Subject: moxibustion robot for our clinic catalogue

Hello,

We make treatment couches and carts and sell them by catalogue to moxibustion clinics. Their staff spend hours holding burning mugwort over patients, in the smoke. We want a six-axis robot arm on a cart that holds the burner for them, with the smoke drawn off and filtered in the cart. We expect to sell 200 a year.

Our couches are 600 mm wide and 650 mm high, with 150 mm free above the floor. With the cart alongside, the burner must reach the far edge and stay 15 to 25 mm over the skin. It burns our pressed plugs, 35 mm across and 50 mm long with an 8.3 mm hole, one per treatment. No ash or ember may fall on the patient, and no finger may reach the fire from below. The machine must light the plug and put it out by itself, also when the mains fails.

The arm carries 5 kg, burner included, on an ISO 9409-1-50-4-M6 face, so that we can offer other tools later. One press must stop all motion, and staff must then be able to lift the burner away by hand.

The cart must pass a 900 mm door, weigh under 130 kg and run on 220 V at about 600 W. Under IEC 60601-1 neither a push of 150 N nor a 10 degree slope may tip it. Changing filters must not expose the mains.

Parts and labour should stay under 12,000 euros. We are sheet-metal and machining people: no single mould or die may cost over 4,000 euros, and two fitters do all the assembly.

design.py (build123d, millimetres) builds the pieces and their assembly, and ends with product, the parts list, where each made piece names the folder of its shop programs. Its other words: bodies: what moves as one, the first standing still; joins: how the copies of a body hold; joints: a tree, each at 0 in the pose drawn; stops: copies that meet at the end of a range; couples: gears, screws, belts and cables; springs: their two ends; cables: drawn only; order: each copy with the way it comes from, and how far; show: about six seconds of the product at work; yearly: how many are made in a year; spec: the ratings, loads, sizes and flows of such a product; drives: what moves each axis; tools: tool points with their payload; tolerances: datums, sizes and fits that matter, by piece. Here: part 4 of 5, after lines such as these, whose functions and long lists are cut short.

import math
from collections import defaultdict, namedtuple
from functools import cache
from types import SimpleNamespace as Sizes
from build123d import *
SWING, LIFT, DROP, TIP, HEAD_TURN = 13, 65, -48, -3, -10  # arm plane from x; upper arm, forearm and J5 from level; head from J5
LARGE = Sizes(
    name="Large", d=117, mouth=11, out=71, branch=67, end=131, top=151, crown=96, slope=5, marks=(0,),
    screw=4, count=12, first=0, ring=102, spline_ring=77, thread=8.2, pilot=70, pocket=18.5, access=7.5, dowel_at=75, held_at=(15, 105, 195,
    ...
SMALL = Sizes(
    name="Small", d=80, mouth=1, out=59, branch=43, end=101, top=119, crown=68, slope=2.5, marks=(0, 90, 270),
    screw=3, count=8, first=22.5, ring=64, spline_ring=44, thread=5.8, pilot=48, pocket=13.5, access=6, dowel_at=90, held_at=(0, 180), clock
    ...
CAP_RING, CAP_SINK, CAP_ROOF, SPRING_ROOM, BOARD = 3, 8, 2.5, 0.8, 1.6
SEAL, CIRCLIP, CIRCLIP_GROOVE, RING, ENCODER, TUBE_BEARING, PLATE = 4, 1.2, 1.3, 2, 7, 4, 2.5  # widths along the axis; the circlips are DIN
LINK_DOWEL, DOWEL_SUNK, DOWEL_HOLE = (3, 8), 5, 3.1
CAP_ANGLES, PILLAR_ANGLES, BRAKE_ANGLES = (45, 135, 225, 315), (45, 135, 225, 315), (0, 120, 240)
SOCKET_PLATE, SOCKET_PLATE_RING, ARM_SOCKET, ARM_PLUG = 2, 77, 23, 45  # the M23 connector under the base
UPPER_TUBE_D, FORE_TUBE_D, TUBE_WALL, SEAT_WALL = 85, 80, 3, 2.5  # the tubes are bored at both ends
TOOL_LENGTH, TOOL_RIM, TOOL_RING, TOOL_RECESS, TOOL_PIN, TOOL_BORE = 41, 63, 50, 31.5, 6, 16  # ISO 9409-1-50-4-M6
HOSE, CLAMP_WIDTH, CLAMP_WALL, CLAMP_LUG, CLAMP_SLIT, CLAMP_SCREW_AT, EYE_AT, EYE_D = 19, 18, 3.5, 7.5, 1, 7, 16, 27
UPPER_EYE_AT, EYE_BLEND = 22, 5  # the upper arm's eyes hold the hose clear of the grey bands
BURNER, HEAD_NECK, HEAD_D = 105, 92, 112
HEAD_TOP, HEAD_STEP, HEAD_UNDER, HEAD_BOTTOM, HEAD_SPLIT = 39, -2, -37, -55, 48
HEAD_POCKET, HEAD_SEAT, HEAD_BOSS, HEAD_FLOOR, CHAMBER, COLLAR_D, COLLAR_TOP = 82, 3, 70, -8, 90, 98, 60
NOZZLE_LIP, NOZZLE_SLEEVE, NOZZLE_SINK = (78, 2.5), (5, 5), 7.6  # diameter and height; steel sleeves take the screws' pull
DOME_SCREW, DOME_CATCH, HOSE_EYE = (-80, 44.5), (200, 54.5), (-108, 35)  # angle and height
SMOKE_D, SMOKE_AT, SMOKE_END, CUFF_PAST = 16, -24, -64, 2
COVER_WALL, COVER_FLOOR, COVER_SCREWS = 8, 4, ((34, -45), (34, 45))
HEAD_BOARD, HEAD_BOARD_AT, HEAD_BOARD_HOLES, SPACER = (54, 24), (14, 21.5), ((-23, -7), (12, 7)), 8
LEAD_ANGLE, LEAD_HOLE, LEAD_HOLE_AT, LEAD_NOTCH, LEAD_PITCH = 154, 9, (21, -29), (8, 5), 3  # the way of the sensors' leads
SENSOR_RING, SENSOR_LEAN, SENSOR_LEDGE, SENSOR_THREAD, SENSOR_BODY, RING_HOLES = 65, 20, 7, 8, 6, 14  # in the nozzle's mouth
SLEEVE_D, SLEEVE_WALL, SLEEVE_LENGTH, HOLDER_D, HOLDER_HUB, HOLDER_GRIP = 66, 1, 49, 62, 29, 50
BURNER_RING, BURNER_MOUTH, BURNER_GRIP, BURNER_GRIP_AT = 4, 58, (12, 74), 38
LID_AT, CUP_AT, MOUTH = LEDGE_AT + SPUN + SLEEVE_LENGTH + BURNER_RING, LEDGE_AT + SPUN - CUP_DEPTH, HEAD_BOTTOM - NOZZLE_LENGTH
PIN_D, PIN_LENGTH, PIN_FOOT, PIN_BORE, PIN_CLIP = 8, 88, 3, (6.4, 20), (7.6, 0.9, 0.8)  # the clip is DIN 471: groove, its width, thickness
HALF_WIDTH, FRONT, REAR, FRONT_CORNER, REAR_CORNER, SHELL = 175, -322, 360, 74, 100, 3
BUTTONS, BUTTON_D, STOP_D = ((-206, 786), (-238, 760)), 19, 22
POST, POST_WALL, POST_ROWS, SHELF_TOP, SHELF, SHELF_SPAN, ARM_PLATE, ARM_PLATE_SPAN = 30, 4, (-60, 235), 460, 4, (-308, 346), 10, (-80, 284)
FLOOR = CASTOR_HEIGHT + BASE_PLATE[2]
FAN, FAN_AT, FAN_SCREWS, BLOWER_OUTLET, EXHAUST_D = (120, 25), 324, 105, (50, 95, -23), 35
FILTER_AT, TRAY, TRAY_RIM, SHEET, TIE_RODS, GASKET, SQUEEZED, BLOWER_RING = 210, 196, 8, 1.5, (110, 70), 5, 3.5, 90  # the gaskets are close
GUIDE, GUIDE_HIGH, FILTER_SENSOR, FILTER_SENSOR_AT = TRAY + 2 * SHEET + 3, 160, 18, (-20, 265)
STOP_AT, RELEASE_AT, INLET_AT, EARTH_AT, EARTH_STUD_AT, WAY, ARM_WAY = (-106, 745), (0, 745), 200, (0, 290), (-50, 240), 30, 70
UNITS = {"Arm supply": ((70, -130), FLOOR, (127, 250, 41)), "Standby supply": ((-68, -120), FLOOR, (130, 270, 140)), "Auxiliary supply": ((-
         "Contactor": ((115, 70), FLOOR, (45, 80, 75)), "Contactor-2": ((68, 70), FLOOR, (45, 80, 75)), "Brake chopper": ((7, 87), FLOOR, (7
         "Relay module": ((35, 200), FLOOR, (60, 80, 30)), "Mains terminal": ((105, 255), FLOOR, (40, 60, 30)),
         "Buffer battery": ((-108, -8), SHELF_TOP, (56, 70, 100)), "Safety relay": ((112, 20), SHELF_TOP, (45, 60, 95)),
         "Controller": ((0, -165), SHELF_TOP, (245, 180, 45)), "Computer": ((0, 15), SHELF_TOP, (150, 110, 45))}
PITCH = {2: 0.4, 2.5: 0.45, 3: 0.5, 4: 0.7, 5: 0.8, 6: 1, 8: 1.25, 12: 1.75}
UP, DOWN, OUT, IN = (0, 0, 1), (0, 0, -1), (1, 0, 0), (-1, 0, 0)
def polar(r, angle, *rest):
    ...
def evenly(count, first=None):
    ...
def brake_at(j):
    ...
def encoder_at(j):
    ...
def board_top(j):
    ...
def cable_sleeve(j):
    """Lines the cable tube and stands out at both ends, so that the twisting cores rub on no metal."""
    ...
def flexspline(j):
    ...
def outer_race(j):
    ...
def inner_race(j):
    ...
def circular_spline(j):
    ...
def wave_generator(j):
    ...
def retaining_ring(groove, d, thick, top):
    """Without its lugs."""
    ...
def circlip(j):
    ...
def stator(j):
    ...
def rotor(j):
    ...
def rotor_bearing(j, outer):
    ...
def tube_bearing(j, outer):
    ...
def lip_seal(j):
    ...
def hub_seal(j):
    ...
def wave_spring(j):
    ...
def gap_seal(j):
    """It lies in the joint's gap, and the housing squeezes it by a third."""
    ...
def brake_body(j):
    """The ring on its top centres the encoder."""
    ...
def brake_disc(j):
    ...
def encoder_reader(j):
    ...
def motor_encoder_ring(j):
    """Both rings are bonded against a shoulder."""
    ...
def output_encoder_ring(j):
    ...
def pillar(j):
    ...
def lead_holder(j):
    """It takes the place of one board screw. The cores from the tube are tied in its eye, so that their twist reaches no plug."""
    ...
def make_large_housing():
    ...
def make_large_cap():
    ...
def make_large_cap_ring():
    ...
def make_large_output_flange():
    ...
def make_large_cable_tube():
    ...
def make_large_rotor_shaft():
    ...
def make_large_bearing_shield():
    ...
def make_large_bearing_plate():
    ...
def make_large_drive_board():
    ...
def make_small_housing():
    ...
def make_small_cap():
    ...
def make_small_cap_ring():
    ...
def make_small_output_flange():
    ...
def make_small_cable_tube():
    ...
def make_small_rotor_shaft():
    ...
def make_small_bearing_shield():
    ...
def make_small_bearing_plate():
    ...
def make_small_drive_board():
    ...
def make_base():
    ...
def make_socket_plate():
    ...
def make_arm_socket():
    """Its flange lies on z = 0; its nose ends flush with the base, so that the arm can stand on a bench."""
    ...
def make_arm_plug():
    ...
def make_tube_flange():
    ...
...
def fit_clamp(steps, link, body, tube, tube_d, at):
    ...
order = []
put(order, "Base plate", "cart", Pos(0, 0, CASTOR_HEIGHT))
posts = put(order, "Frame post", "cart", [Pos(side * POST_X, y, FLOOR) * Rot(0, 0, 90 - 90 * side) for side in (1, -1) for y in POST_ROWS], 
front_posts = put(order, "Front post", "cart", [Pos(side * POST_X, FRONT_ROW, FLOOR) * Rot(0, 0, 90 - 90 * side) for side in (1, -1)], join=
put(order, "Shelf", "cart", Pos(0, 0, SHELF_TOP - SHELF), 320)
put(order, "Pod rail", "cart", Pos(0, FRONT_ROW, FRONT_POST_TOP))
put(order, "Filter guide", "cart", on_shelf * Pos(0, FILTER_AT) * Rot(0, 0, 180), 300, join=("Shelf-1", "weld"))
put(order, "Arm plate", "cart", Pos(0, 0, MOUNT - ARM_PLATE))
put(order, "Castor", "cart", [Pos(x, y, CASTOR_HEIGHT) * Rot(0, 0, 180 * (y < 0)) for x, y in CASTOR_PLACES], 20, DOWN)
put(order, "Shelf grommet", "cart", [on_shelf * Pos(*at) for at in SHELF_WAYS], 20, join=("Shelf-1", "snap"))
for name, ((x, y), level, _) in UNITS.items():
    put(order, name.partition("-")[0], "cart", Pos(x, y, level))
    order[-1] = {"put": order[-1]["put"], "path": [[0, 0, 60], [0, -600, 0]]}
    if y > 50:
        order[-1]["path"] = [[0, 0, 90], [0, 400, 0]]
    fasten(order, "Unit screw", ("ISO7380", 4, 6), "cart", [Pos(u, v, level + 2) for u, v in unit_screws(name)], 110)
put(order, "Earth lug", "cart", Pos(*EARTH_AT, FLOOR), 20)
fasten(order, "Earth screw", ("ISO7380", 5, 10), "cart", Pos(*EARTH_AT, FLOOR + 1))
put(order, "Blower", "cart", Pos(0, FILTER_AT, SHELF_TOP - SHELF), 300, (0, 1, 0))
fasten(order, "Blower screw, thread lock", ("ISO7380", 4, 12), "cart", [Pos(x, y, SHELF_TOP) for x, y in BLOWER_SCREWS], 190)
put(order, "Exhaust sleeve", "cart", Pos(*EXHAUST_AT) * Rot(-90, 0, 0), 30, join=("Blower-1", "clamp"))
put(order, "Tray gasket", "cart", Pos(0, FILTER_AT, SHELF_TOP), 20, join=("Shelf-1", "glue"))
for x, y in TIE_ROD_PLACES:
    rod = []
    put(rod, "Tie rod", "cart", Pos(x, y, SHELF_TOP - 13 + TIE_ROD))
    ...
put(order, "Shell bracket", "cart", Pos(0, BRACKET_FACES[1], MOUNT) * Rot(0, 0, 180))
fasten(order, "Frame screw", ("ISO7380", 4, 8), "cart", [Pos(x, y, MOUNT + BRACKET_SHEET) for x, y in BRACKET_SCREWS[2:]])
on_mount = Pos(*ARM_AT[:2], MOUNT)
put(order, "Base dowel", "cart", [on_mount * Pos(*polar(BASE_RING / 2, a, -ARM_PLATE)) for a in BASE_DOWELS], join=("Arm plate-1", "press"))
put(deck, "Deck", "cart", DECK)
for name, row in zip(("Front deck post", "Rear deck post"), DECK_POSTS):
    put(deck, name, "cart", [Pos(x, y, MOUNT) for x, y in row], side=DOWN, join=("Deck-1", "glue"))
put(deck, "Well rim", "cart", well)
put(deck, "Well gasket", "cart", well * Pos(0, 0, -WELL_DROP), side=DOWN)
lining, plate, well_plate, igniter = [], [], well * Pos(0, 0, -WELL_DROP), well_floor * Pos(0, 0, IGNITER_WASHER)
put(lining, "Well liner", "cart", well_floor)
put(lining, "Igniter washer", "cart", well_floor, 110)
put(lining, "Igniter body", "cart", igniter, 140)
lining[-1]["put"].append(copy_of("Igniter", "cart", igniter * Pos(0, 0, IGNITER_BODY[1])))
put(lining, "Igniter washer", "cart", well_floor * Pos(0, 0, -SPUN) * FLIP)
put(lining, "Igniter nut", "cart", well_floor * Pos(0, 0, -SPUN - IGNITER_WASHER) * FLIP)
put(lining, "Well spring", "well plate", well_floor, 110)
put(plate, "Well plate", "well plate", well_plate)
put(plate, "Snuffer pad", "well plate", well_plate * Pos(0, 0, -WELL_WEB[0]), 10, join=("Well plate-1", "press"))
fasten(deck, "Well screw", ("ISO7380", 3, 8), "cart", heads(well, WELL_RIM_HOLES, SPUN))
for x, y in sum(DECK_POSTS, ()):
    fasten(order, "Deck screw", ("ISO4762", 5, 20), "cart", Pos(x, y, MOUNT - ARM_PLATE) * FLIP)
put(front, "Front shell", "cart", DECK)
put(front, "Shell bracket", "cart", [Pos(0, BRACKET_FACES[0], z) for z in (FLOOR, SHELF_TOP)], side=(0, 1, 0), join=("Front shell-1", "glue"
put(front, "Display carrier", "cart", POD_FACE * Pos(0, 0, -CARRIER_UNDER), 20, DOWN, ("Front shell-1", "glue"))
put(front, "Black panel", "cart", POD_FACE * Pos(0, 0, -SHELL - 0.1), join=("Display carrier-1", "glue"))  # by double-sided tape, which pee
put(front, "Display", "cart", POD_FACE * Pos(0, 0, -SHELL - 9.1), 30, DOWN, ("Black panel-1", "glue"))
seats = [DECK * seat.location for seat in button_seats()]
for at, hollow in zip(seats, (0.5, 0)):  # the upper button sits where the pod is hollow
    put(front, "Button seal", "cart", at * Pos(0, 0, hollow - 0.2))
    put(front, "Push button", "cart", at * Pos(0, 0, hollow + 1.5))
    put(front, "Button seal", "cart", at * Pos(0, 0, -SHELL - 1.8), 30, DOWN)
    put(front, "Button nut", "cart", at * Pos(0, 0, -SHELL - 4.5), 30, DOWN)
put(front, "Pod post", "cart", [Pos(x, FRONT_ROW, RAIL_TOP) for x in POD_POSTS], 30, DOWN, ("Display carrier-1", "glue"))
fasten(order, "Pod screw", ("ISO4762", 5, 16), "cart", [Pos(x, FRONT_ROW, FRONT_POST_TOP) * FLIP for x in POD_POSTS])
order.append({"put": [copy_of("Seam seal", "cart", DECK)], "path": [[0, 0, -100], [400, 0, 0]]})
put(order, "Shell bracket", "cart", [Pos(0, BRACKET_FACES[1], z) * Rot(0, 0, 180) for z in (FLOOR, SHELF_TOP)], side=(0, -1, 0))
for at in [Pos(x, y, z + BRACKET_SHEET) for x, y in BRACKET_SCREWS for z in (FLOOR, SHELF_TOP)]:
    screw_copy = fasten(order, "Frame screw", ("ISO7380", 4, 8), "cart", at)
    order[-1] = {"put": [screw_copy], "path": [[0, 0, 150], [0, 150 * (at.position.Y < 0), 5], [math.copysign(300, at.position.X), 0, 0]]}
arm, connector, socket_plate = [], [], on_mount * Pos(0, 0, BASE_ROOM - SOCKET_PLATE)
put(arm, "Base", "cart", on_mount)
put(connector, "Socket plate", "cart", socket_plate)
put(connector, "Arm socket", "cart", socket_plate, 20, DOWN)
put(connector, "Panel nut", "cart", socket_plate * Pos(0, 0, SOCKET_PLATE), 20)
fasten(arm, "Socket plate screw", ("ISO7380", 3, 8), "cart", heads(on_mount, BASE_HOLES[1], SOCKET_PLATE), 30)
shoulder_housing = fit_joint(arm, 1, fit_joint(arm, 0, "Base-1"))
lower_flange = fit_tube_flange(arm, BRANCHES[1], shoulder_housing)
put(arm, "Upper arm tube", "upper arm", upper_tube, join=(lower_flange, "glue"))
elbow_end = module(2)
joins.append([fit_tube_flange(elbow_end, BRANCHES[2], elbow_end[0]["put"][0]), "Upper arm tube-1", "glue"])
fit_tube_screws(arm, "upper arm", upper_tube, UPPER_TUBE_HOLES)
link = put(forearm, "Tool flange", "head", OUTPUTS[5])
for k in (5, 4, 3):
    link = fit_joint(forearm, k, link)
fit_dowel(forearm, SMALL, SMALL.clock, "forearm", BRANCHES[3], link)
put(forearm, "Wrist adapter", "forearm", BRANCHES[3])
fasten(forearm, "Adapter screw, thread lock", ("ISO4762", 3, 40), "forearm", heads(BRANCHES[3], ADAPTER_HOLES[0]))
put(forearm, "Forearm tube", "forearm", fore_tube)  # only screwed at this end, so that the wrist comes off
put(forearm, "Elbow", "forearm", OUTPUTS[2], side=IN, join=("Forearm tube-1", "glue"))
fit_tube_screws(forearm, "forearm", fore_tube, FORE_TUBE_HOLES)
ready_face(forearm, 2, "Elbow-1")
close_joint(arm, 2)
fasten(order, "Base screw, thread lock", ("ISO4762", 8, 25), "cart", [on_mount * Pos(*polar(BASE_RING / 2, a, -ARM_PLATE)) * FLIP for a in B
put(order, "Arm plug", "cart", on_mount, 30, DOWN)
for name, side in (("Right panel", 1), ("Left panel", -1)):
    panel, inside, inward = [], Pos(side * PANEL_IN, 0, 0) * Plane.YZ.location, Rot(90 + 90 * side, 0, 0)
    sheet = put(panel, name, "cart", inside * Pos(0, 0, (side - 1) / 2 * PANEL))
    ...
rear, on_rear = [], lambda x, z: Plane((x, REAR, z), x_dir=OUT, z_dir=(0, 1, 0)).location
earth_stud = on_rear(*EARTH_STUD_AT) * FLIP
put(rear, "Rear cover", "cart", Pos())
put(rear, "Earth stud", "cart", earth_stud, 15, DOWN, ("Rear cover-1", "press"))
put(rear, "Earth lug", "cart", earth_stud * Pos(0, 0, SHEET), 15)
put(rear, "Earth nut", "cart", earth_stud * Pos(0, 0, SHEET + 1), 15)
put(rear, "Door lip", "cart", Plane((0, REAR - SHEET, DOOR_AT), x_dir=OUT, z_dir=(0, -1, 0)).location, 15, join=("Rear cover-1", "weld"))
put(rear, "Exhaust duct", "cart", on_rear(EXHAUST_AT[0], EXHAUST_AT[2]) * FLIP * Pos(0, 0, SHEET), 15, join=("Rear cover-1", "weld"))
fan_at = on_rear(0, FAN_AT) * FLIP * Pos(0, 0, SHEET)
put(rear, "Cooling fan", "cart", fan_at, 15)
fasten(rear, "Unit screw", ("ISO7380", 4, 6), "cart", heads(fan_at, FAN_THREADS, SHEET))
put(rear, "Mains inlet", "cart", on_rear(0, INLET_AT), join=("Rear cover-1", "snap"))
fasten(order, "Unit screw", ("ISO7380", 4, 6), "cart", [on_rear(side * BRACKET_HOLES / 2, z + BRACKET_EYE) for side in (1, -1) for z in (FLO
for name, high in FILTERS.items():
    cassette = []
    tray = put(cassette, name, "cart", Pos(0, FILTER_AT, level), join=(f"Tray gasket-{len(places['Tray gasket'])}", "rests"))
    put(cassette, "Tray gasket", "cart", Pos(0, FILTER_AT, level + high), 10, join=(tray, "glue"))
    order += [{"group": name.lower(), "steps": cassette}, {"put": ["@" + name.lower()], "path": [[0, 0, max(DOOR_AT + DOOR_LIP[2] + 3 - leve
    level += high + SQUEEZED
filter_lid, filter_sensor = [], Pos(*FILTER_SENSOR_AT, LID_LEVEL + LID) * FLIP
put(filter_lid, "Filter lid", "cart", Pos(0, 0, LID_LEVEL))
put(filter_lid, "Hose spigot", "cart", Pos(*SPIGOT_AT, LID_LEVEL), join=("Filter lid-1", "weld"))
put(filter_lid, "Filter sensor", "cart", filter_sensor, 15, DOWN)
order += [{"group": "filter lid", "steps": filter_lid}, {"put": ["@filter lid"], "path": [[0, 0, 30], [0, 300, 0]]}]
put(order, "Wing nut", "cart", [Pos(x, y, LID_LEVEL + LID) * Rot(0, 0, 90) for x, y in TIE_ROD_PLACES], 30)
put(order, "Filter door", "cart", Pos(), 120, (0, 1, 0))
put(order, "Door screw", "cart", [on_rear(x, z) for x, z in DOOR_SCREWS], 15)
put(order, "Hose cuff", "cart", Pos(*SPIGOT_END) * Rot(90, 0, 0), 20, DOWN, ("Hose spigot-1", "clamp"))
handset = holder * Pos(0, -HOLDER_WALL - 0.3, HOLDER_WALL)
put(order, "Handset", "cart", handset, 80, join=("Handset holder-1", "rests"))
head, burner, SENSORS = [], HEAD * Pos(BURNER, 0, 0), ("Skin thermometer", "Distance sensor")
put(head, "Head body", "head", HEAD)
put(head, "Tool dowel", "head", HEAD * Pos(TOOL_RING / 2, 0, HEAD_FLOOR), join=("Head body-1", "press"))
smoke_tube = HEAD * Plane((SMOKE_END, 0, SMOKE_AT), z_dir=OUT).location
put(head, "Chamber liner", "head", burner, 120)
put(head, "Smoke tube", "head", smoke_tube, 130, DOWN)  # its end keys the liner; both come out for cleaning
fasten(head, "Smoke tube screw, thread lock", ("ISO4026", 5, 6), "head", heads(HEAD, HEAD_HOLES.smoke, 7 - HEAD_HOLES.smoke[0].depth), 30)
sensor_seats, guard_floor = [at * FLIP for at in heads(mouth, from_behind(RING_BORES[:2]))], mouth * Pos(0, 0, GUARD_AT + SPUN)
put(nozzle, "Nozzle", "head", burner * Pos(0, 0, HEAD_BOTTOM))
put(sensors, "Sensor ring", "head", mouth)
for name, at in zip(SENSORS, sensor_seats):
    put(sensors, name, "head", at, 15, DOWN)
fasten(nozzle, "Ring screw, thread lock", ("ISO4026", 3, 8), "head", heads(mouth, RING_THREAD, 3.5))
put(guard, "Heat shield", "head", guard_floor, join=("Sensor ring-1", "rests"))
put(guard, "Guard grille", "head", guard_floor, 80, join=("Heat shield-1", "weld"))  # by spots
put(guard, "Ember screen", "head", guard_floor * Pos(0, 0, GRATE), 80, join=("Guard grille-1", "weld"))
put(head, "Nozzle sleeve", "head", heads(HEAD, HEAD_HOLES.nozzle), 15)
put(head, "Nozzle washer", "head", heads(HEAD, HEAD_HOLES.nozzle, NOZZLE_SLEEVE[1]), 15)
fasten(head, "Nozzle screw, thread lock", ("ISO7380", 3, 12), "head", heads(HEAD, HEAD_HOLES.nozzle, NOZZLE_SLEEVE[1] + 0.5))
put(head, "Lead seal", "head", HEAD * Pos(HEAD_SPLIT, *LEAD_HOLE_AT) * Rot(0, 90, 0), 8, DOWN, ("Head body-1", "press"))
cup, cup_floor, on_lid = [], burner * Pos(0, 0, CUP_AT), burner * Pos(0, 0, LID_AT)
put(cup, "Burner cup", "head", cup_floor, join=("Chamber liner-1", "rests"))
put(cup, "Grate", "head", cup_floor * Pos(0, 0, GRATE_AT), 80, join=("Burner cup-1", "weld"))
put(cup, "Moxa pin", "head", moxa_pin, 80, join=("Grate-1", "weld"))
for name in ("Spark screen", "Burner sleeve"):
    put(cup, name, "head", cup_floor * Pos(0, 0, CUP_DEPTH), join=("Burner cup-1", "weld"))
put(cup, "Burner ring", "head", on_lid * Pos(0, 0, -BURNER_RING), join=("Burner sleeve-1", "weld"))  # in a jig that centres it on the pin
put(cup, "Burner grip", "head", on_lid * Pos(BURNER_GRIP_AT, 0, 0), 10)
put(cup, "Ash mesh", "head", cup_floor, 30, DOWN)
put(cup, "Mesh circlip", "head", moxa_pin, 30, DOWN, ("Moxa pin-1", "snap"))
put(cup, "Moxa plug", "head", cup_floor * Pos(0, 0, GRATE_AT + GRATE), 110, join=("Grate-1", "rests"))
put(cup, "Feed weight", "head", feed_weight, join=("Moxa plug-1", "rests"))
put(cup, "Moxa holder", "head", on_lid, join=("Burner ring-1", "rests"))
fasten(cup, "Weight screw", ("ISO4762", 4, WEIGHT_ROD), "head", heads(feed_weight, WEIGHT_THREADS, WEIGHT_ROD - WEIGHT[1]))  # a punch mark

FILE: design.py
put(cup, "Holder grip", "head", on_lid * Pos(0, 0, HOLDER_HUB), 20)
put_group(head, "burner", cup, way(HEAD), 180)
put(head, "Dome", "head", burner * Pos(0, 0, HEAD_TOP))

dome_screw, dome_catch = heads(burner * Pos(0, 0, HEAD_TOP), DOME_HOLES)
put(head, "Dome screw", "head", dome_screw, 15)
put(head, "Dome catch", "head", dome_catch, 10)
hose_eye = HEAD * Plane(polar(HEAD_NECK / 2, *HOSE_EYE), x_dir=UP, z_dir=polar(1, HOSE_EYE[0], 0)).location
put(head, "Hose eye", "head", hose_eye, 15)
put_group(order, "head", head, -way(HEAD), 50)
fasten(order, "Head screw, thread lock", ("ISO4762", 6, 16), "head", [HEAD * Pos(*polar(TOOL_RING / 2, a, HEAD_FLOOR)) * FLIP for a in evenly(4)])
sensor_board = HEAD * Pos(*HEAD_BOARD_AT, HEAD_FLOOR - SPACER) * FLIP
put(order, "Board spacer", "head", [HEAD * Pos(*at, HEAD_FLOOR) * FLIP for at in BOARD_SCREWS], 40)
put(order, "Sensor board", "head", sensor_board, 40)
fasten(order, "Small board screw", ("ISO4762", 2.5, 6), "head", [sensor_board * Pos(*at, BOARD) for at in HEAD_BOARD_HOLES])
order.append({"put": [copy_of("Sensor cover", "head", HEAD)], "path": [list(way(HEAD, IN) * 28), list(way(HEAD, DOWN) * 40)]})  # it carries no wire
fasten(order, "Cover screw", ("ISO4762", 3, 40), "head", [HEAD * Pos(*at, HEAD_UNDER) * FLIP for at in COVER_SCREWS])
put(order, "Hose cuff", "head", smoke_tube, 20, DOWN, ("Smoke tube-1", "clamp"))

# Hose clamps: place along the link, and the eye's turn from the arm plane, away from J2's cap
UPPER_CLAMPS, FORE_CLAMPS = ((95, 30), (311, 0)), ((97, 30), (317, 30))
eyes = []
for link, body, tube, tube_d, eye_at, start, angle, clamps in (("Upper", "upper arm", "Upper arm tube-1", UPPER_TUBE_D, UPPER_EYE_AT, ARM.position + TOWARD * (LARGE.out + LARGE.branch), LIFT, UPPER_CLAMPS),
                                                               ("Forearm", "forearm", "Forearm tube-1", FORE_TUBE_D, EYE_AT, ELBOW_AT, DROP, FORE_CLAMPS)):
    for along, turn in clamps:
        at = frame(start + in_arm_plane(angle) * along, in_arm_plane(angle + 90), in_arm_plane(angle)) * Rot(0, 0, -turn)
        fit_clamp(order, link, body, tube, tube_d, at)
        eyes.append([(body, (at * Pos(tube_d / 2 + eye_at, 0, z)).position, way(at)) for z in (0, CLAMP_WIDTH)])


# ---------------------------------------------------------------- cables
def cable(d, finish, *points):
    """points: (body, place) or (body, place, direction)."""
    spots = [Vector(p[1]) for p in points]
    ways = [Vector(p[2]) if len(p) > 2 else (spots[min(k + 1, len(spots) - 1)] - spots[k]).normalized() + (spots[k] - spots[k - 1]).normalized() if 0 < k < len(spots) - 1
            else spots[max(k, 1)] - spots[max(k, 1) - 1] for k, p in enumerate(points)]
    return {"d": d, "finish": finish, "through": [[p[0], [round(v, 2) for v in spot], [round(v, 3) for v in w.normalized()]] for p, spot, w in zip(points, spots, ways)]}


def on(body, base, *points):
    """Points (x, y, z) or (x, y, z, direction) of a frame."""
    return [(body, (base * Pos(*p[:3])).position, *[way(base, d) for d in p[3:]]) for p in points]


def backward(points):
    return [(p[0], p[1], *[-d for d in p[2:]]) for p in points[::-1]]


# The sockets on each board: x, y, angle, and the height of the mated plug; a flat socket has none, and at angle 0 opens toward -y
GH, XH, VH, XT30, FLAT = 7.3, 9.8, 16.5, 17.6, 0
PLUGS = {"Large": {"tube power": (0, 34, 0, XT30), "branch power": (30, 8, 270, XT30), "wrist power": (16, -33, 180, FLAT), "tube bus": (10.5, 35, 0, GH), "branch bus": (37, -5, 90, GH), "motor": (-33, 0, 270, VH),
                   "thermistor": (-37, -13, 0, GH), "brake": (-10, -36, 0, GH), "encoder": (0.5, -37, 0, GH), "release": (21, 11, 0, GH)},
         "Small": {"tube power": (7.25, 14.5, 180, FLAT), "branch power": (19.75, 7.5, 90, FLAT), "tube bus": (-4, 24.5, 0, GH), "branch bus": (25.5, -3, 90, GH), "motor": (-25.75, 0, 270, XH),
                   "brake": (-7.5, -23.5, 0, GH), "encoder": (3.5, -24.5, 0, GH)},
         "Head": {"power": (-21.5, 5.5, 270, FLAT), "bus": (-12, 7.5, 0, GH), "Skin thermometer": (-1.5, 7.5, 0, GH), "Distance sensor": (21, 7.5, 0, GH)}}
CORES = {"plus": (1.2, 1.2, "red plastic"), "minus": (1.2, -1.2, "black plastic"), "bus": (-1.2, 1.2, "green plastic"),
         "base release": (-1.2, -1.2, "yellow plastic"), "shoulder release": (-2.7, 0, "yellow plastic"), "elbow release": (-0.4, -2.8, "yellow plastic")}
POLES, BUS, LEAD = {"plus": 1, "minus": -1}, 1.7, 1.5  # the bus is three twisted cores; the thin leads are flat, and LEAD is their thickness
EDGES = {"branch power": 20, "release": 29, "branch bus": -22, "motor": 190, "thermistor": 205, "brake": 245, "encoder": 266}  # where each lead goes down past its board


def pole_of(plug, core):
    x, y, turn, high = plug
    return Vector(x, y) + Vector(polar(POLES.get(core, 0) * (2.5 if high else 1), turn))


def leave(body, board, plug, core, toward, r):
    """Out of a socket and through its plug; from an upright one, on round a bend of radius r toward that place."""
    at, (_, _, turn, high) = pole_of(plug, core), plug
    if not high:
        out = polar(1, turn - 90, 0)
        return on(body, board, *[(*(at + Vector(out) * along + Vector(UP)), out) for along in (0, 9)])
    out = (Vector(toward) - at).normalized()
    return on(body, board, (*at, UP), (*(at + Vector(UP) * high), UP), (*(at + out * r + Vector(UP) * (high + r)), tuple(out)))


def on_board(k):
    return HOUSED_IN[k], HOUSINGS[k] * Pos(0, 0, board_top(MODULES[k]))


def over_the_edge(k, name, d, core=None):
    """From a socket down through the gap between board and housing."""
    j, plug = MODULES[k], PLUGS[MODULES[k].name][name]
    at, high, edge = pole_of(plug, core), plug[3], Vector(polar((j.board + j.room) / 4, EDGES[name] - 3 * POLES.get(core, 0)))
    r = 3 * d + 0.3 if high > GH else max((edge - at).length / 2 - 1, 3 * d)
    down = (*(at + (edge - at).normalized() * 2 * r + Vector(UP) * high), DOWN) if high else (*(at + Vector(9 + r, 0, 1 - r)), DOWN)
    return leave(*on_board(k), plug, core, edge, r) + on(*on_board(k), down, *[(edge.X, edge.Y, -BOARD - 1, DOWN)] * bool(high))


def socket_of(side, core):
    return f"{side} power" if core in POLES else f"{side} bus" if core == "bus" else "release"


def down_the_tube(k, core, hand):
    """Through the lead holder's eye, round a slack loop and down the tube."""
    j, (a, b, _), (body, board) = MODULES[k], CORES[core], on_board(k)
    r, high = j.pillar_ring / 2, j.eye_at - a
    return (on(body, board * Rot(0, 0, PILLAR_ANGLES[0]), (r + b, 0, high, (0, -hand, 0)), (0.7 * r, -hand * (0.3 * r + b), high, IN), (8, -hand * (3 + b), high, (-1, 0.4 * hand, 0)))
            + on(body, OUTPUTS[k], (a, -b, board_top(j) + j.eye_at - 9, DOWN)) + on(DRIVES[k], OUTPUTS[k], (a, -b, 0, DOWN)))


def out_by_tube(k, core, d):
    j, (a, b, _), name = MODULES[k], CORES[core], socket_of("wrist" if k == 2 and core in POLES else "tube", core)
    plug, hand, high = PLUGS[j.name][name], -1 if name in ("wrist power", "release") else 1, j.eye_at - a
    body, board = on_board(k)
    start = leave(body, board, plug, core, polar(j.pillar_ring / 2, PILLAR_ANGLES[0] + hand * 15), 3 * d + 0.3)
    if name == "wrist power":
        start += on(body, board, (22 + b, 4, high - 8, (0.4, 1, 0.3)), (30 + b, 20, high - 2, (0.3, 1, 0.2)))
    elif name == "tube power" and not plug[3]:
        start += on(body, board, (9 + b, 29.5, 8, UP))
    return start + down_the_tube(k, core, hand)


def to_branch(k, core):
    j, (a, b, _) = MODULES[k], CORES[core]
    x = (j.board + j.room) / 4
    return on(HOUSED_IN[k], HOUSINGS[k], (x + a, b, j.out + j.branch - x, DOWN))


def out_by_branch(k, core, d):
    return over_the_edge(k, socket_of("branch", core), d, core) + to_branch(k, core)


def past_board(k, core):
    """Up the tube and out by the branch, with no plug on this board."""
    j = MODULES[k]
    edge = polar((j.board + j.room) / 4, EDGES["release"] - CORES[core][1])
    return backward(down_the_tube(k, core, -1)) + on(*on_board(k), (*edge, 7, DOWN), (*edge, -BOARD - 1, DOWN)) + to_branch(k, core)


def at_branch(k, core):
    a, b, _ = CORES[core]
    return on(HOUSED_IN[k], BRANCHES[k], (a, -b, 4, UP))


def joint_leads(k):
    j, body, at = MODULES[k], HOUSED_IN[k], HOUSINGS[k]
    leads = [cable(d, finish, *over_the_edge(k, name, d), *on(body, at, *[(-j.lead_at - 1, y, z, DOWN) for z in (j.shield + 1, j.stator_at + j.stator_length)]))
             for name, d, y, finish in (("motor", j.motor_core, 0, "black rubber"), ("thermistor", LEAD, -5, "white plastic")) if name in PLUGS[j.name]]
    for name, z, finish in (("brake", brake_at(j) + j.brake_length / 2, "red plastic"), ("encoder", encoder_at(j) + ENCODER / 2, "grey plastic")):
        leads.append(cable(LEAD, finish, *over_the_edge(k, name, LEAD), *on(body, at, (*polar(j.brake / 2, EDGES[name], z), polar(-1, EDGES[name], 0)))))
    return leads


def from_base(core):
    a, b, _ = CORES[core]
    return on("cart", socket_plate, (a, -b, 10, UP))


def release_leads():
    """From the base's socket to the boards of J1, J2 and J3."""
    base, shoulder, elbow = (f"{axis} release" for axis in AXES[:3])
    ways = {base: backward(out_by_tube(0, base, LEAD)), shoulder: past_board(0, shoulder) + backward(out_by_tube(1, shoulder, LEAD)),
            elbow: past_board(0, elbow) + past_board(1, elbow) + at_branch(1, elbow) + backward(out_by_branch(2, elbow, LEAD) + at_branch(2, elbow))}
    return [cable(LEAD, CORES[core][2], *from_base(core), *points) for core, points in ways.items()]


def in_head(name, core, toward, d):
    return backward(leave("head", sensor_board * Pos(0, 0, BOARD), PLUGS["Head"][name], core, toward, 3 * d + 0.1))


def harness(core):
    """One core from the base's socket to J1, and on from board to board."""
    (a, b, finish), (large, small) = CORES[core], [j.power_core if core in POLES else BUS for j in (LARGE, SMALL)]
    bend = on("forearm", OUTPUTS[2], (a, -b, -35, DOWN), (32, -b, a - LARGE.branch, OUT))
    last = (on("head", HEAD, (-17, 4 - b, -12.5, IN), (-23.5, 10, -15.5, (0, 1, -0.5))) + in_head("power", core, None, small) if core in POLES
            else on("head", HEAD, (-17, 10.5, -21, (-0.2, 0.4, -1)), (-10, 14, -30, OUT)) + in_head("bus", core, (-30, 7.5), small))
    runs = [(large, from_base(core) + backward(out_by_tube(0, core, large))),
            (large, out_by_branch(0, core, large) + backward(out_by_tube(1, core, large))),
            (large, out_by_branch(1, core, large) + at_branch(1, core) + backward(out_by_branch(2, core, large) + at_branch(2, core))),
            (small, out_by_tube(2, core, small) + bend + backward(out_by_branch(3, core, small) + at_branch(3, core))),
            *[(small, out_by_tube(k, core, small) + backward(out_by_branch(k + 1, core, small))) for k in (3, 4)],
            (small, out_by_tube(5, core, small) + on("head", HEAD, (a, -b, -3, DOWN), (a - 8, 2 - b, -12 - a, (-1, 0.5, 0))) + last)]
    return [cable(d, finish, *points) for d, points in runs]


def sensor_lead(name, seat, angle):
    """Up the nozzle's wall behind the heat shield, through its notch and a lobe of the head, to the sensor board."""
    side, (y, z) = math.copysign(LEAD_PITCH / 2, angle - LEAD_ANGLE), LEAD_HOLE_AT
    rise = [(*polar(r, LEAD_ANGLE + side, level), polar(lean, LEAD_ANGLE, 1)) for r, level, lean in ((40, -63, 0.3), (44.6, -54.5, 0.6), (48.5, -44, 0))]
    return cable(LEAD, "grey plastic", *on("head", seat, (0, 0, -SENSOR_BODY, DOWN)), *on("head", burner, (*polar(39, angle, MOUTH + 26), UP), *rise),
                 *on("head", HEAD, *[(x, y - side, z, IN) for x in (HEAD_SPLIT + 6, HEAD_SPLIT - 1)]), *in_head(name, None, (40, -4), LEAD))


def terminal(name, x, y):
    """A terminal on top of a bought box, which its wire leaves straight up."""
    (u, v), level, (_, _, high) = UNITS[name]
    return [("cart", Vector(u + x, v + y, level + high), Vector(UP))]


def wire(d, finish, start, *middle, end):
    return cable(d, finish, *start, *[("cart", p) for p in middle], *backward(end))


def through_shelf(k, dx, dy):
    return [(SHELF_WAYS[k][0] + dx, SHELF_WAYS[k][1] + dy, z) for z in (SHELF_TOP - 30, SHELF_TOP + 25)]


def on_arm(body, *points):
    """Points in the arm's plane: out, toward J2's cap, up."""
    return [(body, (ARM * Pos(u, -n, w)).position) for u, n, w in points]


hose = cable(HOSE, "#73778a plastic", *on("cart", Pos(*SPIGOT_END), (0, CUFF_PAST, 0, (0, 1, 0))), *[("cart", p) for p in ((-68, 430, 724), (-97, 453, 773), (-125, 450, 825), (-132, 430, 878), (-104, 375, 920))],
             *on_arm("shoulder link", (-105, -40, 33), (-62, 70, 66)),
             *eyes[0], *eyes[1], *on_arm("upper arm", (84, 136, 365), (77, 128, 424), (66, 112, 491), (78, 90, 537), (114, 62, 560)),
             *on_arm("forearm", (157, 35, 550), (194, 0, 515), (231, -24, 451)), *eyes[2], *eyes[3], *on_arm("forearm", (491, -22, 150)),
             *on_arm("wrist 2 link", (586, 20, 144), (619, 65, 138), (610, 120, 125), (567, 162, 104), (524, 174, 68)),
             *on("head", hose_eye, (0, 0, EYE_AT, IN)), *on("head", HEAD, (-28, -64, 2), (-54, -62, -21), (-80, -42, -31), (-84, -13, -26), (SMOKE_END - CUFF_PAST, 0, SMOKE_AT, OUT)))
handset_cord = cable(8, "black rubber", *on("cart", socket, (0, -28, 12, (0, -1, 0))), *[("cart", p) for p in ((187, 172, 470), (188, 192, 424), (195, 228, 455), (191, 205, 550))],
                     *on("cart", handset, (0, -6.7, -12, UP), (0, -6.7, 0, UP)))

# Rails and what they feed
#   mains 220 V 6 A: inlet (two fuses, switch, filter) - mains terminal - standby supply - both supplies; frame and rear cover each have an earth wire and a screw of their own
#   48 V 15 A: arm supply - 15 A fuse - two contactors in series - base connector - J1, J2 and J3, on cores of 1.5 mm2 and XT30 plugs; the chopper takes what the joints give back
#   48 V 5 A: a fuse on J3's board - J4, J5, J6 and the sensor board, on cores of 0.5 mm2 and Pico-Lock plugs (6.5 A), which pass the tubes; the sensor board has a 0.5 A fuse
#   24 V 18 A: auxiliary supply - computer, fan, buffer battery and relay module, which switches blower and igniter; 9 A with all of them on, 12.5 A while the igniter is cold
#   24 V 5 A: buffer battery - controller, safety relay, both coils and the brake releases, so that the arm still lifts and parks if the auxiliary supply fails
#   each drive board: motor by its three-phase bridge (a flat lead of 1 mm2, 0.34 in the wrist), brake by its switch (pulsed down to 24 V), both encoder rings by one serial lead; J1 to J3 read their winding's thermistor
#   stop button and the handset's stop key: in series on two channels to the safety relay, which at once and without the controller opens both contactors and the igniter's relay (category 0); the brakes fall in, and nothing moves until the upper push button resets it
#   upper push button and the handset's other keys: controller's inputs; one key pauses the treatment and lifts the head, which a stop never does; display: computer
#   end of a treatment, loss of mains or of the auxiliary supply, or a filter sensor that finds no draught or hot smoke: the arm presses the well plate right down, the blower stops, and the fire goes out
#   while the contactors are open, and only as long as they are held: the lower push button frees J1's brake; the release switch frees J2's to one side and J3's to the other, and the other hand lifts the head
arm_plug, lower_button = on_mount * Pos(0, 0, -ARM_PLUG), seats[1] * Pos(0, 0, -29)
cables = [hose, handset_cord, *[lead for k in range(6) for lead in joint_leads(k)], *[run for core in (*POLES, "bus") for run in harness(core)], *release_leads(),
          *[sensor_lead(*sensor) for sensor in zip(SENSORS, sensor_seats, RING_ANGLES)],
          wire(7, "black rubber", on("cart", on_rear(0, INLET_AT), (0, 0, -45, DOWN)), (60, 280, 200), end=terminal("Mains terminal", -4, 12)),
          wire(3, "yellow plastic", terminal("Mains terminal", -14, 22), (55, 284, 165), end=on("cart", Pos(*EARTH_AT, FLOOR), (15, 0, 1, (1, 0, 1)))),
          wire(3, "yellow plastic", terminal("Mains terminal", 14, 22), (85, 300, 215), (0, 325, 240), end=on("cart", earth_stud, (15, 0, SHEET + 1, (1, 0, 1)))),
          wire(7, "black rubber", terminal("Mains terminal", 0, -18), (60, 200, 235), (5, 70, 305), end=terminal("Standby supply", 45, 115)),
          wire(7, "black rubber", terminal("Standby supply", 45, 85), (10, -30, 300), end=terminal("Arm supply", -30, 105)),
          wire(7, "black rubber", terminal("Standby supply", -20, 115), (-85, 35, 290), end=terminal("Auxiliary supply", -5, -85)),
          wire(6, "orange plastic", terminal("Arm supply", 10, 110), (88, 20, 245), (92, 115, 250), end=terminal("Arm fuse", -6, -8)),
          wire(6, "orange plastic", terminal("Arm fuse", 10, 8), (124, 130, 225), end=terminal("Contactor", 10, 22)),
          wire(6, "orange plastic", terminal("Contactor", 10, -18), (96, 52, 219), end=terminal("Contactor-2", 0, -18)),
          wire(6, "orange plastic", terminal("Contactor-2", -10, 20), (32, 98, 215), end=terminal("Brake chopper", 0, 20)),
          wire(6, "orange plastic", terminal("Contactor-2", 8, 25), *through_shelf(1, 0, 6), (113, 90, 655), (104, 125, 700), (92, 178, 704), end=on("cart", arm_plug, (3, 3, 0, DOWN))),
          wire(3, "green plastic", terminal("Controller", 60, 70), (65, -70, 620), (78, 80, 700), (80, 180, 708), end=on("cart", arm_plug, (-4, 3, 0, DOWN))),
          wire(5, "red plastic", terminal("Auxiliary supply", 35, 20), (-12, 182, 190), end=terminal("Relay module", -15, -20)),
          wire(5, "red plastic", terminal("Auxiliary supply", -35, -95), *through_shelf(2, -6, -6), (-121, 52, 565), (-120, 30, 590), end=terminal("Buffer battery", -12, 15)),
          wire(5, "red plastic", terminal("Auxiliary supply", -22, -85), *through_shelf(2, 6, -6), (-90, 52, 560), end=terminal("Computer", -60, 35)),
          wire(3, "red plastic", terminal("Auxiliary supply", 10, 95), (-90, 315, 250), end=on("cart", fan_at, (-FAN[0] / 2, 35, FAN[1] / 2, IN))),
          wire(5, "red plastic", terminal("Buffer battery", 15, -22), (-85, -62, 592), end=terminal("Controller", -78, 72)),
          wire(4, "red plastic", terminal("Buffer battery", 15, 20), (0, 16, 610), end=terminal("Safety relay", -15, 0)),
          wire(4, "yellow plastic", terminal("Safety relay", -15, -20), (40, -50, 645), (-80, -100, 695), end=on("cart", stop_button, (0, 0, -45, DOWN))),
          wire(4, "grey plastic", terminal("Safety relay", -5, -22), (98, -50, 595), end=terminal("Controller", 90, 70)),
          wire(4, "grey plastic", terminal("Safety relay", 14, -22), (124, -24, 580), (121, -45, 550), *through_shelf(0, 6, 0)[::-1], end=terminal("Contactor", -5, -32)),
          wire(4, "grey plastic", terminal("Safety relay", 5, -22), (115, -24, 580), (111, -45, 550), *through_shelf(0, -4, 0)[::-1], end=terminal("Contactor-2", -5, -32)),
          wire(3, "grey plastic", terminal("Safety relay", 10, 22), (120, 61, 576), (117, 80, 550), *through_shelf(1, 2, -5)[::-1], (70, 160, 280), end=terminal("Relay module", 20, 0)),
          wire(3, "yellow plastic", terminal("Safety relay", 10, 0), (120, -40, 660), (122, -190, 745), end=on("cart", lower_button, (0, -4, 0, DOWN))),
          wire(3, "yellow plastic", on("cart", lower_button, (0, 4, 0, DOWN)), (120, -190, 752), (100, -100, 735), (90, 60, 718), (87, 180, 712), end=on("cart", arm_plug, (3, -4, 0, DOWN))),
          wire(3, "yellow plastic", terminal("Safety relay", -15, 20), (30, 15, 655), (-95, -4, 690), end=on("cart", release_switch, (-4, 0, -45, DOWN))),
          wire(3, "yellow plastic", on("cart", release_switch, (4, 0, -45, DOWN)), (-113, 4, 722), (-85, 25, 690), (20, 120, 700), (72, 185, 714), end=on("cart", arm_plug, (-4, -4, 0, DOWN))),
          wire(4, "grey plastic", terminal("Relay module", 10, -25), (-30, 110, 300), *through_shelf(2, -7, 3), (-124, 58, 585), (-120, -30, 615), end=terminal("Controller", -108, 70)),
          wire(3, "grey plastic", terminal("Standby supply", -45, 115), *through_shelf(2, 0, 0), (-113, 55, 585), (-105, -30, 620), end=terminal("Controller", -94, 70)),
          wire(4, "black rubber", terminal("Relay module", 10, 25), (15, 212, 280), end=on("cart", Pos(0, FILTER_AT, SHELF_TOP - SHELF), (0, 0, -85, DOWN))),
          wire(4, "white rubber", terminal("Relay module", -10, 25), (-50, 130, 300), *through_shelf(2, 3, 7), (-70, 52, 640), end=on("cart", igniter, (0, 0, -14, DOWN))),
          wire(5, "blue plastic", terminal("Computer", 0, -40), (0, -60, 560), end=terminal("Controller", 0, 70)),
          wire(5, "black rubber", terminal("Computer", -30, -40), (-20, -130, 660), end=on("cart", POD_FACE, (0, 0, -SHELL - 9.1, DOWN))),
          wire(3, "grey plastic", terminal("Controller", 70, -20), end=on("cart", seats[0], (0, 0, -29, DOWN))),
          wire(4, "grey plastic", terminal("Controller", 80, 40), (80, 20, 625), (128, 110, 600), end=on("cart", socket, (0, -2, -12, DOWN))),
          wire(3, "yellow plastic", terminal("Safety relay", 0, 22), (116, 70, 612), (135, 158, 603), end=on("cart", socket, (0, 3, -12, DOWN))),
          wire(3, "grey plastic", terminal("Controller", 30, 70), (25, 20, 650), (-10, 170, 690), end=on("cart", filter_sensor, (0, 0, -FILTER_SENSOR, DOWN)))]

def copies(name, piece):
    return [place * piece for place in places[name]]


if __name__ == "__main__":
    assembly = Compound(children=[
        *copies("Base plate", make_base_plate()),  # Base plate
        *copies("Frame post", make_frame_post()),  # Frame post
        *copies("Front post", make_front_post()),  # Front post
        *copies("Pod rail", make_pod_rail()),  # Pod rail
        *copies("Shelf", make_shelf()),  # Shelf
        *copies("Filter guide", make_filter_guide()),  # Filter guide
        *copies("Arm plate", make_arm_plate()),  # Arm plate
        *copies("Castor", make_castor()),  # Castor
        *copies("Shelf grommet", grommet(WAY - 6, WAY, SHELF)),  # Shelf grommet
        *copies("Arm supply", unit("Arm supply")),  # Arm supply
        *copies("Unit screw", screw(*screws["Unit screw"])),  # Unit screw
        *copies("Auxiliary supply", unit("Auxiliary supply")),  # Auxiliary supply
        *copies("Standby supply", unit("Standby supply")),  # Standby supply
        *copies("Arm fuse", unit("Arm fuse")),  # Arm fuse
        *copies("Contactor", unit("Contactor")),  # Contactor
        *copies("Relay module", unit("Relay module")),  # Relay module
        *copies("Brake chopper", unit("Brake chopper")),  # Brake chopper
        *copies("Mains terminal", unit("Mains terminal")),  # Mains terminal
        *copies("Buffer battery", unit("Buffer battery")),  # Buffer battery
        *copies("Safety relay", unit("Safety relay")),  # Safety relay
        *copies("Controller", unit("Controller")),  # Controller
        *copies("Computer", unit("Computer")),  # Computer
        *copies("Earth lug", make_earth_lug()),  # Earth lug
        *copies("Earth screw", screw(*screws["Earth screw"])),  # Earth screw
        *copies("Blower", make_blower()),  # Blower
        *copies("Blower screw, thread lock", screw(*screws["Blower screw, thread lock"])),  # Blower screw, thread lock
        *copies("Exhaust sleeve", make_exhaust_sleeve()),  # Exhaust sleeve
        *copies("Tray gasket", make_tray_gasket()),  # Tray gasket
        *copies("Carbon filter", filter_tray("Carbon filter")),  # Carbon filter
        *copies("HEPA filter", filter_tray("HEPA filter")),  # HEPA filter
        *copies("Coarse filter", filter_tray("Coarse filter")),  # Coarse filter
        *copies("Tie rod", make_tie_rod()),  # Tie rod
        *copies("Tie rod nut", nut(6, 10, 5.2)),  # Tie rod nut
        *copies("Lid stop nut", lock_nut(6)),  # Lid stop nut
        *copies("Filter lid", make_filter_lid()),  # Filter lid
        *copies("Hose spigot", make_hose_spigot()),  # Hose spigot
        *copies("Filter sensor", make_sensor(FILTER_SENSOR)),  # Filter sensor
        *copies("Wing nut", make_wing_nut()),  # Wing nut
        *copies("Hose cuff", make_hose_cuff()),  # Hose cuff
        *copies("Base dowel", dowel(8, 20)),  # Base dowel
        *copies("Base", make_base()),  # Base
        *copies("Base screw, thread lock", screw(*screws["Base screw, thread lock"])),  # Base screw, thread lock
        *copies("Socket plate", make_socket_plate()),  # Socket plate
        *copies("Socket plate screw", screw(*screws["Socket plate screw"])),  # Socket plate screw
        *copies("Arm socket", make_arm_socket()),  # Arm socket
        *copies("Arm plug", make_arm_plug()),  # Arm plug
        *copies("Panel nut", nut(STOP_D, 26, 3)),  # Panel nut
        *copies("Deck", make_deck()),  # Deck
        *copies("Front deck post", make_front_deck_post()),  # Front deck post
        *copies("Rear deck post", make_rear_deck_post()),  # Rear deck post
        *copies("Well rim", make_well_rim()),  # Well rim
        *copies("Well gasket", make_well_gasket()),  # Well gasket
        *copies("Well liner", make_well_liner()),  # Well liner
        *copies("Well screw", screw(*screws["Well screw"])),  # Well screw
        *copies("Well spring", make_well_spring()),  # Well spring
        *copies("Well plate", make_well_plate()),  # Well plate
        *copies("Snuffer pad", make_snuffer_pad()),  # Snuffer pad
        *copies("Igniter washer", washer(12.2, 24, 2)),  # Igniter washer
        *copies("Igniter body", make_igniter_body()),  # Igniter body
        *copies("Igniter", make_igniter()),  # Igniter
        *copies("Igniter nut", nut(12, 18, 6)),  # Igniter nut
        *copies("Deck screw", screw(*screws["Deck screw"])),  # Deck screw
        *copies("Front shell", make_front_shell()),  # Front shell
        *copies("Shell bracket", make_shell_bracket()),  # Shell bracket
        *copies("Display carrier", make_display_carrier()),  # Display carrier
        *copies("Pod post", make_pod_post()),  # Pod post
        *copies("Pod screw", screw(*screws["Pod screw"])),  # Pod screw
        *copies("Seam seal", make_seam_seal()),  # Seam seal
        *copies("Black panel", make_black_panel()),  # Black panel
        *copies("Display", make_display()),  # Display
        *copies("Button seal", make_button_seal()),  # Button seal
        *copies("Push button", make_push_button()),  # Push button
        *copies("Button nut", nut(BUTTON_D, 22, 3)),  # Button nut
        *copies("Frame screw", screw(*screws["Frame screw"])),  # Frame screw
        *copies("Right panel", make_right_panel()),  # Right panel
        *copies("Grip cup", make_grip_cup()),  # Grip cup
        *copies("Magnet", make_magnet()),  # Magnet
        *copies("Panel hook", make_panel_hook()),  # Panel hook
        *copies("Handset holder", make_handset_holder()),  # Handset holder
        *copies("Holder screw", screw(*screws["Holder screw"])),  # Holder screw
        *copies("Holder nut", lock_nut(3)),  # Holder nut
        *copies("Handset socket", make_handset_socket()),  # Handset socket
        *copies("Socket nut", nut(12, 18, 6)),  # Socket nut
        *copies("Panel screw", screw(*screws["Panel screw"])),  # Panel screw
        *copies("Left panel", make_left_panel()),  # Left panel
        *copies("Rear cover", make_rear_cover()),  # Rear cover
        *copies("Door lip", make_door_lip()),  # Door lip
        *copies("Exhaust duct", make_exhaust_duct()),  # Exhaust duct
        *copies("Cooling fan", make_cooling_fan()),  # Cooling fan
        *copies("Filter door", make_filter_door()),  # Filter door
        *copies("Door screw", make_thumb_screw()),  # Door screw
        *copies("Earth stud", make_earth_stud()),  # Earth stud
        *copies("Earth nut", nut(5, 8, 4.7)),  # Earth nut
        *copies("Stop button", make_stop_button()),  # Stop button
        *copies("Stop button nut", nut(STOP_D, 26, 3)),  # Stop button nut
        *copies("Release switch", make_release_switch()),  # Release switch
        *copies("Mains inlet", make_mains_inlet()),  # Mains inlet
        *copies("Handset", make_handset()),  # Handset
        *copies("Large output flange", make_large_output_flange()),  # Large output flange
        *copies("Large cable tube", make_large_cable_tube()),  # Large cable tube
        *copies("Large hub seal", hub_seal(LARGE)),  # Large hub seal
        *copies("Large cable sleeve", cable_sleeve(LARGE)),  # Large cable sleeve
        *copies("Large gap seal", gap_seal(LARGE)),  # Large gap seal
        *copies("Large flexspline", flexspline(LARGE)),  # Large flexspline
        *copies("Large outer race", outer_race(LARGE)),  # Large outer race
        *copies("Large inner race", inner_race(LARGE)),  # Large inner race
        *copies("Large output screw, thread lock", screw(*screws["Large output screw, thread lock"])),  # Large output screw, thread lock
        *copies("Large circular spline", circular_spline(LARGE)),  # Large circular spline
        *copies("Large wave generator", wave_generator(LARGE)),  # Large wave generator
        *copies("Large circlip", circlip(LARGE)),  # Large circlip
        *copies("Large housing", make_large_housing()),  # Large housing
        *copies("Large spline screw, thread lock", screw(*screws["Large spline screw, thread lock"])),  # Large spline screw, thread lock
        *copies("Large lip seal", lip_seal(LARGE)),  # Large lip seal
        *copies("Large bearing outer ring", rotor_bearing(LARGE, True)),  # Large bearing outer ring
        *copies("Large bearing inner ring", rotor_bearing(LARGE, False)),  # Large bearing inner ring
        *copies("Large stator", stator(LARGE)),  # Large stator
        *copies("Large rotor shaft", make_large_rotor_shaft()),  # Large rotor shaft
        *copies("Large rotor", rotor(LARGE)),  # Large rotor
        *copies("Large wave spring", wave_spring(LARGE)),  # Large wave spring
        *copies("Large bearing shield", make_large_bearing_shield()),  # Large bearing shield
        *copies("Large shield screw, thread lock", screw(*screws["Large shield screw, thread lock"])),  # Large shield screw, thread lock
        *copies("Large pillar", pillar(LARGE)),  # Large pillar
        *copies("Large brake", brake_body(LARGE)),  # Large brake
        *copies("Large brake disc", brake_disc(LARGE)),  # Large brake disc
        *copies("Large motor encoder ring", motor_encoder_ring(LARGE)),  # Large motor encoder ring
        *copies("Large output encoder ring", output_encoder_ring(LARGE)),  # Large output encoder ring
        *copies("Large encoder", encoder_reader(LARGE)),  # Large encoder
        *copies("Large bearing plate", make_large_bearing_plate()),  # Large bearing plate
        *copies("Large tube bearing outer ring", tube_bearing(LARGE, True)),  # Large tube bearing outer ring
        *copies("Large tube bearing inner ring", tube_bearing(LARGE, False)),  # Large tube bearing inner ring
        *copies("Large brake screw, thread lock", screw(*screws["Large brake screw, thread lock"])),  # Large brake screw, thread lock
        *copies("Large drive board", make_large_drive_board()),  # Large drive board
        *copies("Large lead holder", lead_holder(LARGE)),  # Large lead holder
        *copies("Large board screw", screw(*screws["Large board screw"])),  # Large board screw
        *copies("Large cap ring", make_large_cap_ring()),  # Large cap ring
        *copies("Large cap", make_large_cap()),  # Large cap
        *copies("Large cap screw", screw(*screws["Large cap screw"])),  # Large cap screw
        *copies("Module screw, thread lock", screw(*screws["Module screw, thread lock"])),  # Module screw, thread lock
        *copies("Link dowel", dowel(*LINK_DOWEL)),  # Link dowel
        *copies("Tube flange", make_tube_flange()),  # Tube flange
        *copies("Flange screw, thread lock", screw(*screws["Flange screw, thread lock"])),  # Flange screw, thread lock
        *copies("Flange band", make_flange_band()),  # Flange band
        *copies("Upper arm tube", make_upper_arm_tube()),  # Upper arm tube
        *copies("Tube screw, thread lock", screw(*screws["Tube screw, thread lock"])),  # Tube screw, thread lock
        *copies("Tool flange", make_tool_flange()),  # Tool flange
        *copies("Small output flange", make_small_output_flange()),  # Small output flange
        *copies("Small cable tube", make_small_cable_tube()),  # Small cable tube
        *copies("Small hub seal", hub_seal(SMALL)),  # Small hub seal
        *copies("Small cable sleeve", cable_sleeve(SMALL)),  # Small cable sleeve
        *copies("Small gap seal", gap_seal(SMALL)),  # Small gap seal
        *copies("Small flexspline", flexspline(SMALL)),  # Small flexspline
        *copies("Small outer race", outer_race(SMALL)),  # Small outer race
        *copies("Small inner race", inner_race(SMALL)),  # Small inner race
        *copies("Small output screw, thread lock", screw(*screws["Small output screw, thread lock"])),  # Small output screw, thread lock
        *copies("Small circular spline", circular_spline(SMALL)),  # Small circular spline
        *copies("Small wave generator", wave_generator(SMALL)),  # Small wave generator
        *copies("Small circlip", circlip(SMALL)),  # Small circlip
        *copies("Small housing", make_small_housing()),  # Small housing
        *copies("Small spline screw, thread lock", screw(*screws["Small spline screw, thread lock"])),  # Small spline screw, thread lock
        *copies("Small lip seal", lip_seal(SMALL)),  # Small lip seal
        *copies("Small bearing outer ring", rotor_bearing(SMALL, True)),  # Small bearing outer ring
        *copies("Small bearing inner ring", rotor_bearing(SMALL, False)),  # Small bearing inner ring
        *copies("Small stator", stator(SMALL)),  # Small stator
        *copies("Small rotor shaft", make_small_rotor_shaft()),  # Small rotor shaft
        *copies("Small rotor", rotor(SMALL)),  # Small rotor
        *copies("Small wave spring", wave_spring(SMALL)),  # Small wave spring
        *copies("Small bearing shield", make_small_bearing_shield()),  # Small bearing shield
        *copies("Small shield screw, thread lock", screw(*screws["Small shield screw, thread lock"])),  # Small shield screw, thread lock
        *copies("Small pillar", pillar(SMALL)),  # Small pillar
        *copies("Small brake", brake_body(SMALL)),  # Small brake
        *copies("Small brake disc", brake_disc(SMALL)),  # Small brake disc
        *copies("Small motor encoder ring", motor_encoder_ring(SMALL)),  # Small motor encoder ring
        *copies("Small output encoder ring", output_encoder_ring(SMALL)),  # Small output encoder ring
        *copies("Small encoder", encoder_reader(SMALL)),  # Small encoder
        *copies("Small bearing plate", make_small_bearing_plate()),  # Small bearing plate
        *copies("Small tube bearing outer ring", tube_bearing(SMALL, True)),  # Small tube bearing outer ring
        *copies("Small tube bearing inner ring", tube_bearing(SMALL, False)),  # Small tube bearing inner ring
        *copies("Small brake screw, thread lock", screw(*screws["Small brake screw, thread lock"])),  # Small brake screw, thread lock
        *copies("Small drive board", make_small_drive_board()),  # Small drive board
        *copies("Small lead holder", lead_holder(SMALL)),  # Small lead holder
        *copies("Small board screw", screw(*screws["Small board screw"])),  # Small board screw
        *copies("Small cap ring", make_small_cap_ring()),  # Small cap ring
        *copies("Small cap", make_small_cap()),  # Small cap
        *copies("Small cap screw", screw(*screws["Small cap screw"])),  # Small cap screw
        *copies("Wrist adapter", make_wrist_adapter()),  # Wrist adapter
        *copies("Adapter screw, thread lock", screw(*screws["Adapter screw, thread lock"])),  # Adapter screw, thread lock
        *copies("Forearm tube", make_forearm_tube()),  # Forearm tube
        *copies("Elbow", make_elbow()),  # Elbow
        *copies("Head body", make_head_body()),  # Head body
        *copies("Tool dowel", dowel(TOOL_PIN, 14)),  # Tool dowel
        *copies("Chamber liner", make_chamber_liner()),  # Chamber liner
        *copies("Smoke tube", make_smoke_tube()),  # Smoke tube
        *copies("Smoke tube screw, thread lock", screw(*screws["Smoke tube screw, thread lock"])),  # Smoke tube screw, thread lock
        *copies("Nozzle", make_nozzle()),  # Nozzle
        *copies("Sensor ring", make_sensor_ring()),  # Sensor ring
        *copies("Ring screw, thread lock", screw(*screws["Ring screw, thread lock"])),  # Ring screw, thread lock
        *copies("Heat shield", make_heat_shield()),  # Heat shield
        *copies("Guard grille", make_guard_grille()),  # Guard grille
        *copies("Ember screen", make_ember_screen()),  # Ember screen
        *copies("Nozzle sleeve", washer(3.2, *NOZZLE_SLEEVE)),  # Nozzle sleeve
        *copies("Nozzle washer", washer(3.2, 7, 0.5)),  # Nozzle washer
        *copies("Nozzle screw, thread lock", screw(*screws["Nozzle screw, thread lock"])),  # Nozzle screw, thread lock
        *copies("Burner cup", make_burner_cup()),  # Burner cup
        *copies("Ash mesh", make_ash_mesh()),  # Ash mesh
        *copies("Mesh circlip", retaining_ring(PIN_CLIP[0], PIN_CLIP[0] + 3, PIN_CLIP[2], PIN_GROOVE[2])),  # Mesh circlip
        *copies("Grate", make_grate()),  # Grate
        *copies("Spark screen", make_spark_screen()),  # Spark screen
        *copies("Burner sleeve", make_burner_sleeve()),  # Burner sleeve
        *copies("Burner ring", make_burner_ring()),  # Burner ring
        *copies("Burner grip", handle(*BURNER_GRIP, 4, BURNER_RING)),  # Burner grip
        *copies("Moxa holder", make_moxa_holder()),  # Moxa holder
        *copies("Holder grip", handle(18, HOLDER_GRIP, 6, 9)),  # Holder grip
        *copies("Moxa pin", make_moxa_pin()),  # Moxa pin
        *copies("Moxa plug", make_moxa_plug()),  # Moxa plug
        *copies("Feed weight", make_feed_weight()),  # Feed weight
        *copies("Weight screw", screw(*screws["Weight screw"])),  # Weight screw
        *copies("Dome", make_dome()),  # Dome
        *copies("Dome screw", make_dome_screw()),  # Dome screw
        *copies("Dome catch", make_dome_catch()),  # Dome catch
        *copies("Hose eye", make_hose_eye()),  # Hose eye
        *copies("Head screw, thread lock", screw(*screws["Head screw, thread lock"])),  # Head screw, thread lock
        *copies("Sensor cover", make_sensor_cover()),  # Sensor cover
        *copies("Skin thermometer", make_sensor()),  # Skin thermometer
        *copies("Distance sensor", make_sensor()),  # Distance sensor
        *copies("Board spacer", make_board_spacer()),  # Board spacer
        *copies("Lead seal", make_lead_seal()),  # Lead seal
        *copies("Sensor board", make_sensor_board()),  # Sensor board
        *copies("Cover screw", screw(*screws["Cover screw"])),  # Cover screw
        *copies("Upper hose clamp", make_upper_hose_clamp()),  # Upper hose clamp
        *copies("Upper clamp strap", make_upper_clamp_strap()),  # Upper clamp strap
        *copies("Clamp nut", lock_nut(3)),  # Clamp nut
        *copies("Clamp screw", screw(*screws["Clamp screw"])),  # Clamp screw
        *copies("Forearm hose clamp", make_forearm_hose_clamp()),  # Forearm hose clamp
        *copies("Forearm clamp strap", make_forearm_clamp_strap()),  # Forearm clamp strap
    ])


# ---------------------------------------------------------------- product
def made(name, material, finish, **more):
    return {name: {"folder": name.lower().replace(" ", "_"), "material": material, "finish": finish, **more}}


def bought(name, what, finish, grams=None, material=None, **more):
    return {name: {"bought": what, "finish": finish, **({"grams": grams} if grams else {}), **({"material": material} if material else {}), **more}}


def thread(d, start, end, male=True, pitch=None):
    return {"male": male, "d": d, "pitch": pitch or PITCH[d], "from": [0, 0, start], "to": [0, 0, end]}


def tapped(holes):
    return [{"male": False, "d": h.d, "pitch": PITCH[h.d], "from": list(h.at), "to": list(Vector(h.at) + Vector(h.way) * h.depth)} for h in holes]


WHITE, GREY, BAR, CAST, STAINLESS, STEEL = "#efeef0 paint", "#8a8ca8 paint", "aluminium 6061-T6", "aluminium A356", "stainless steel 304", "mild steel S235"
HOT_ROD = "silicon nitride hot-surface igniter with thermal fuse, rod 4, 24 V 80 W"
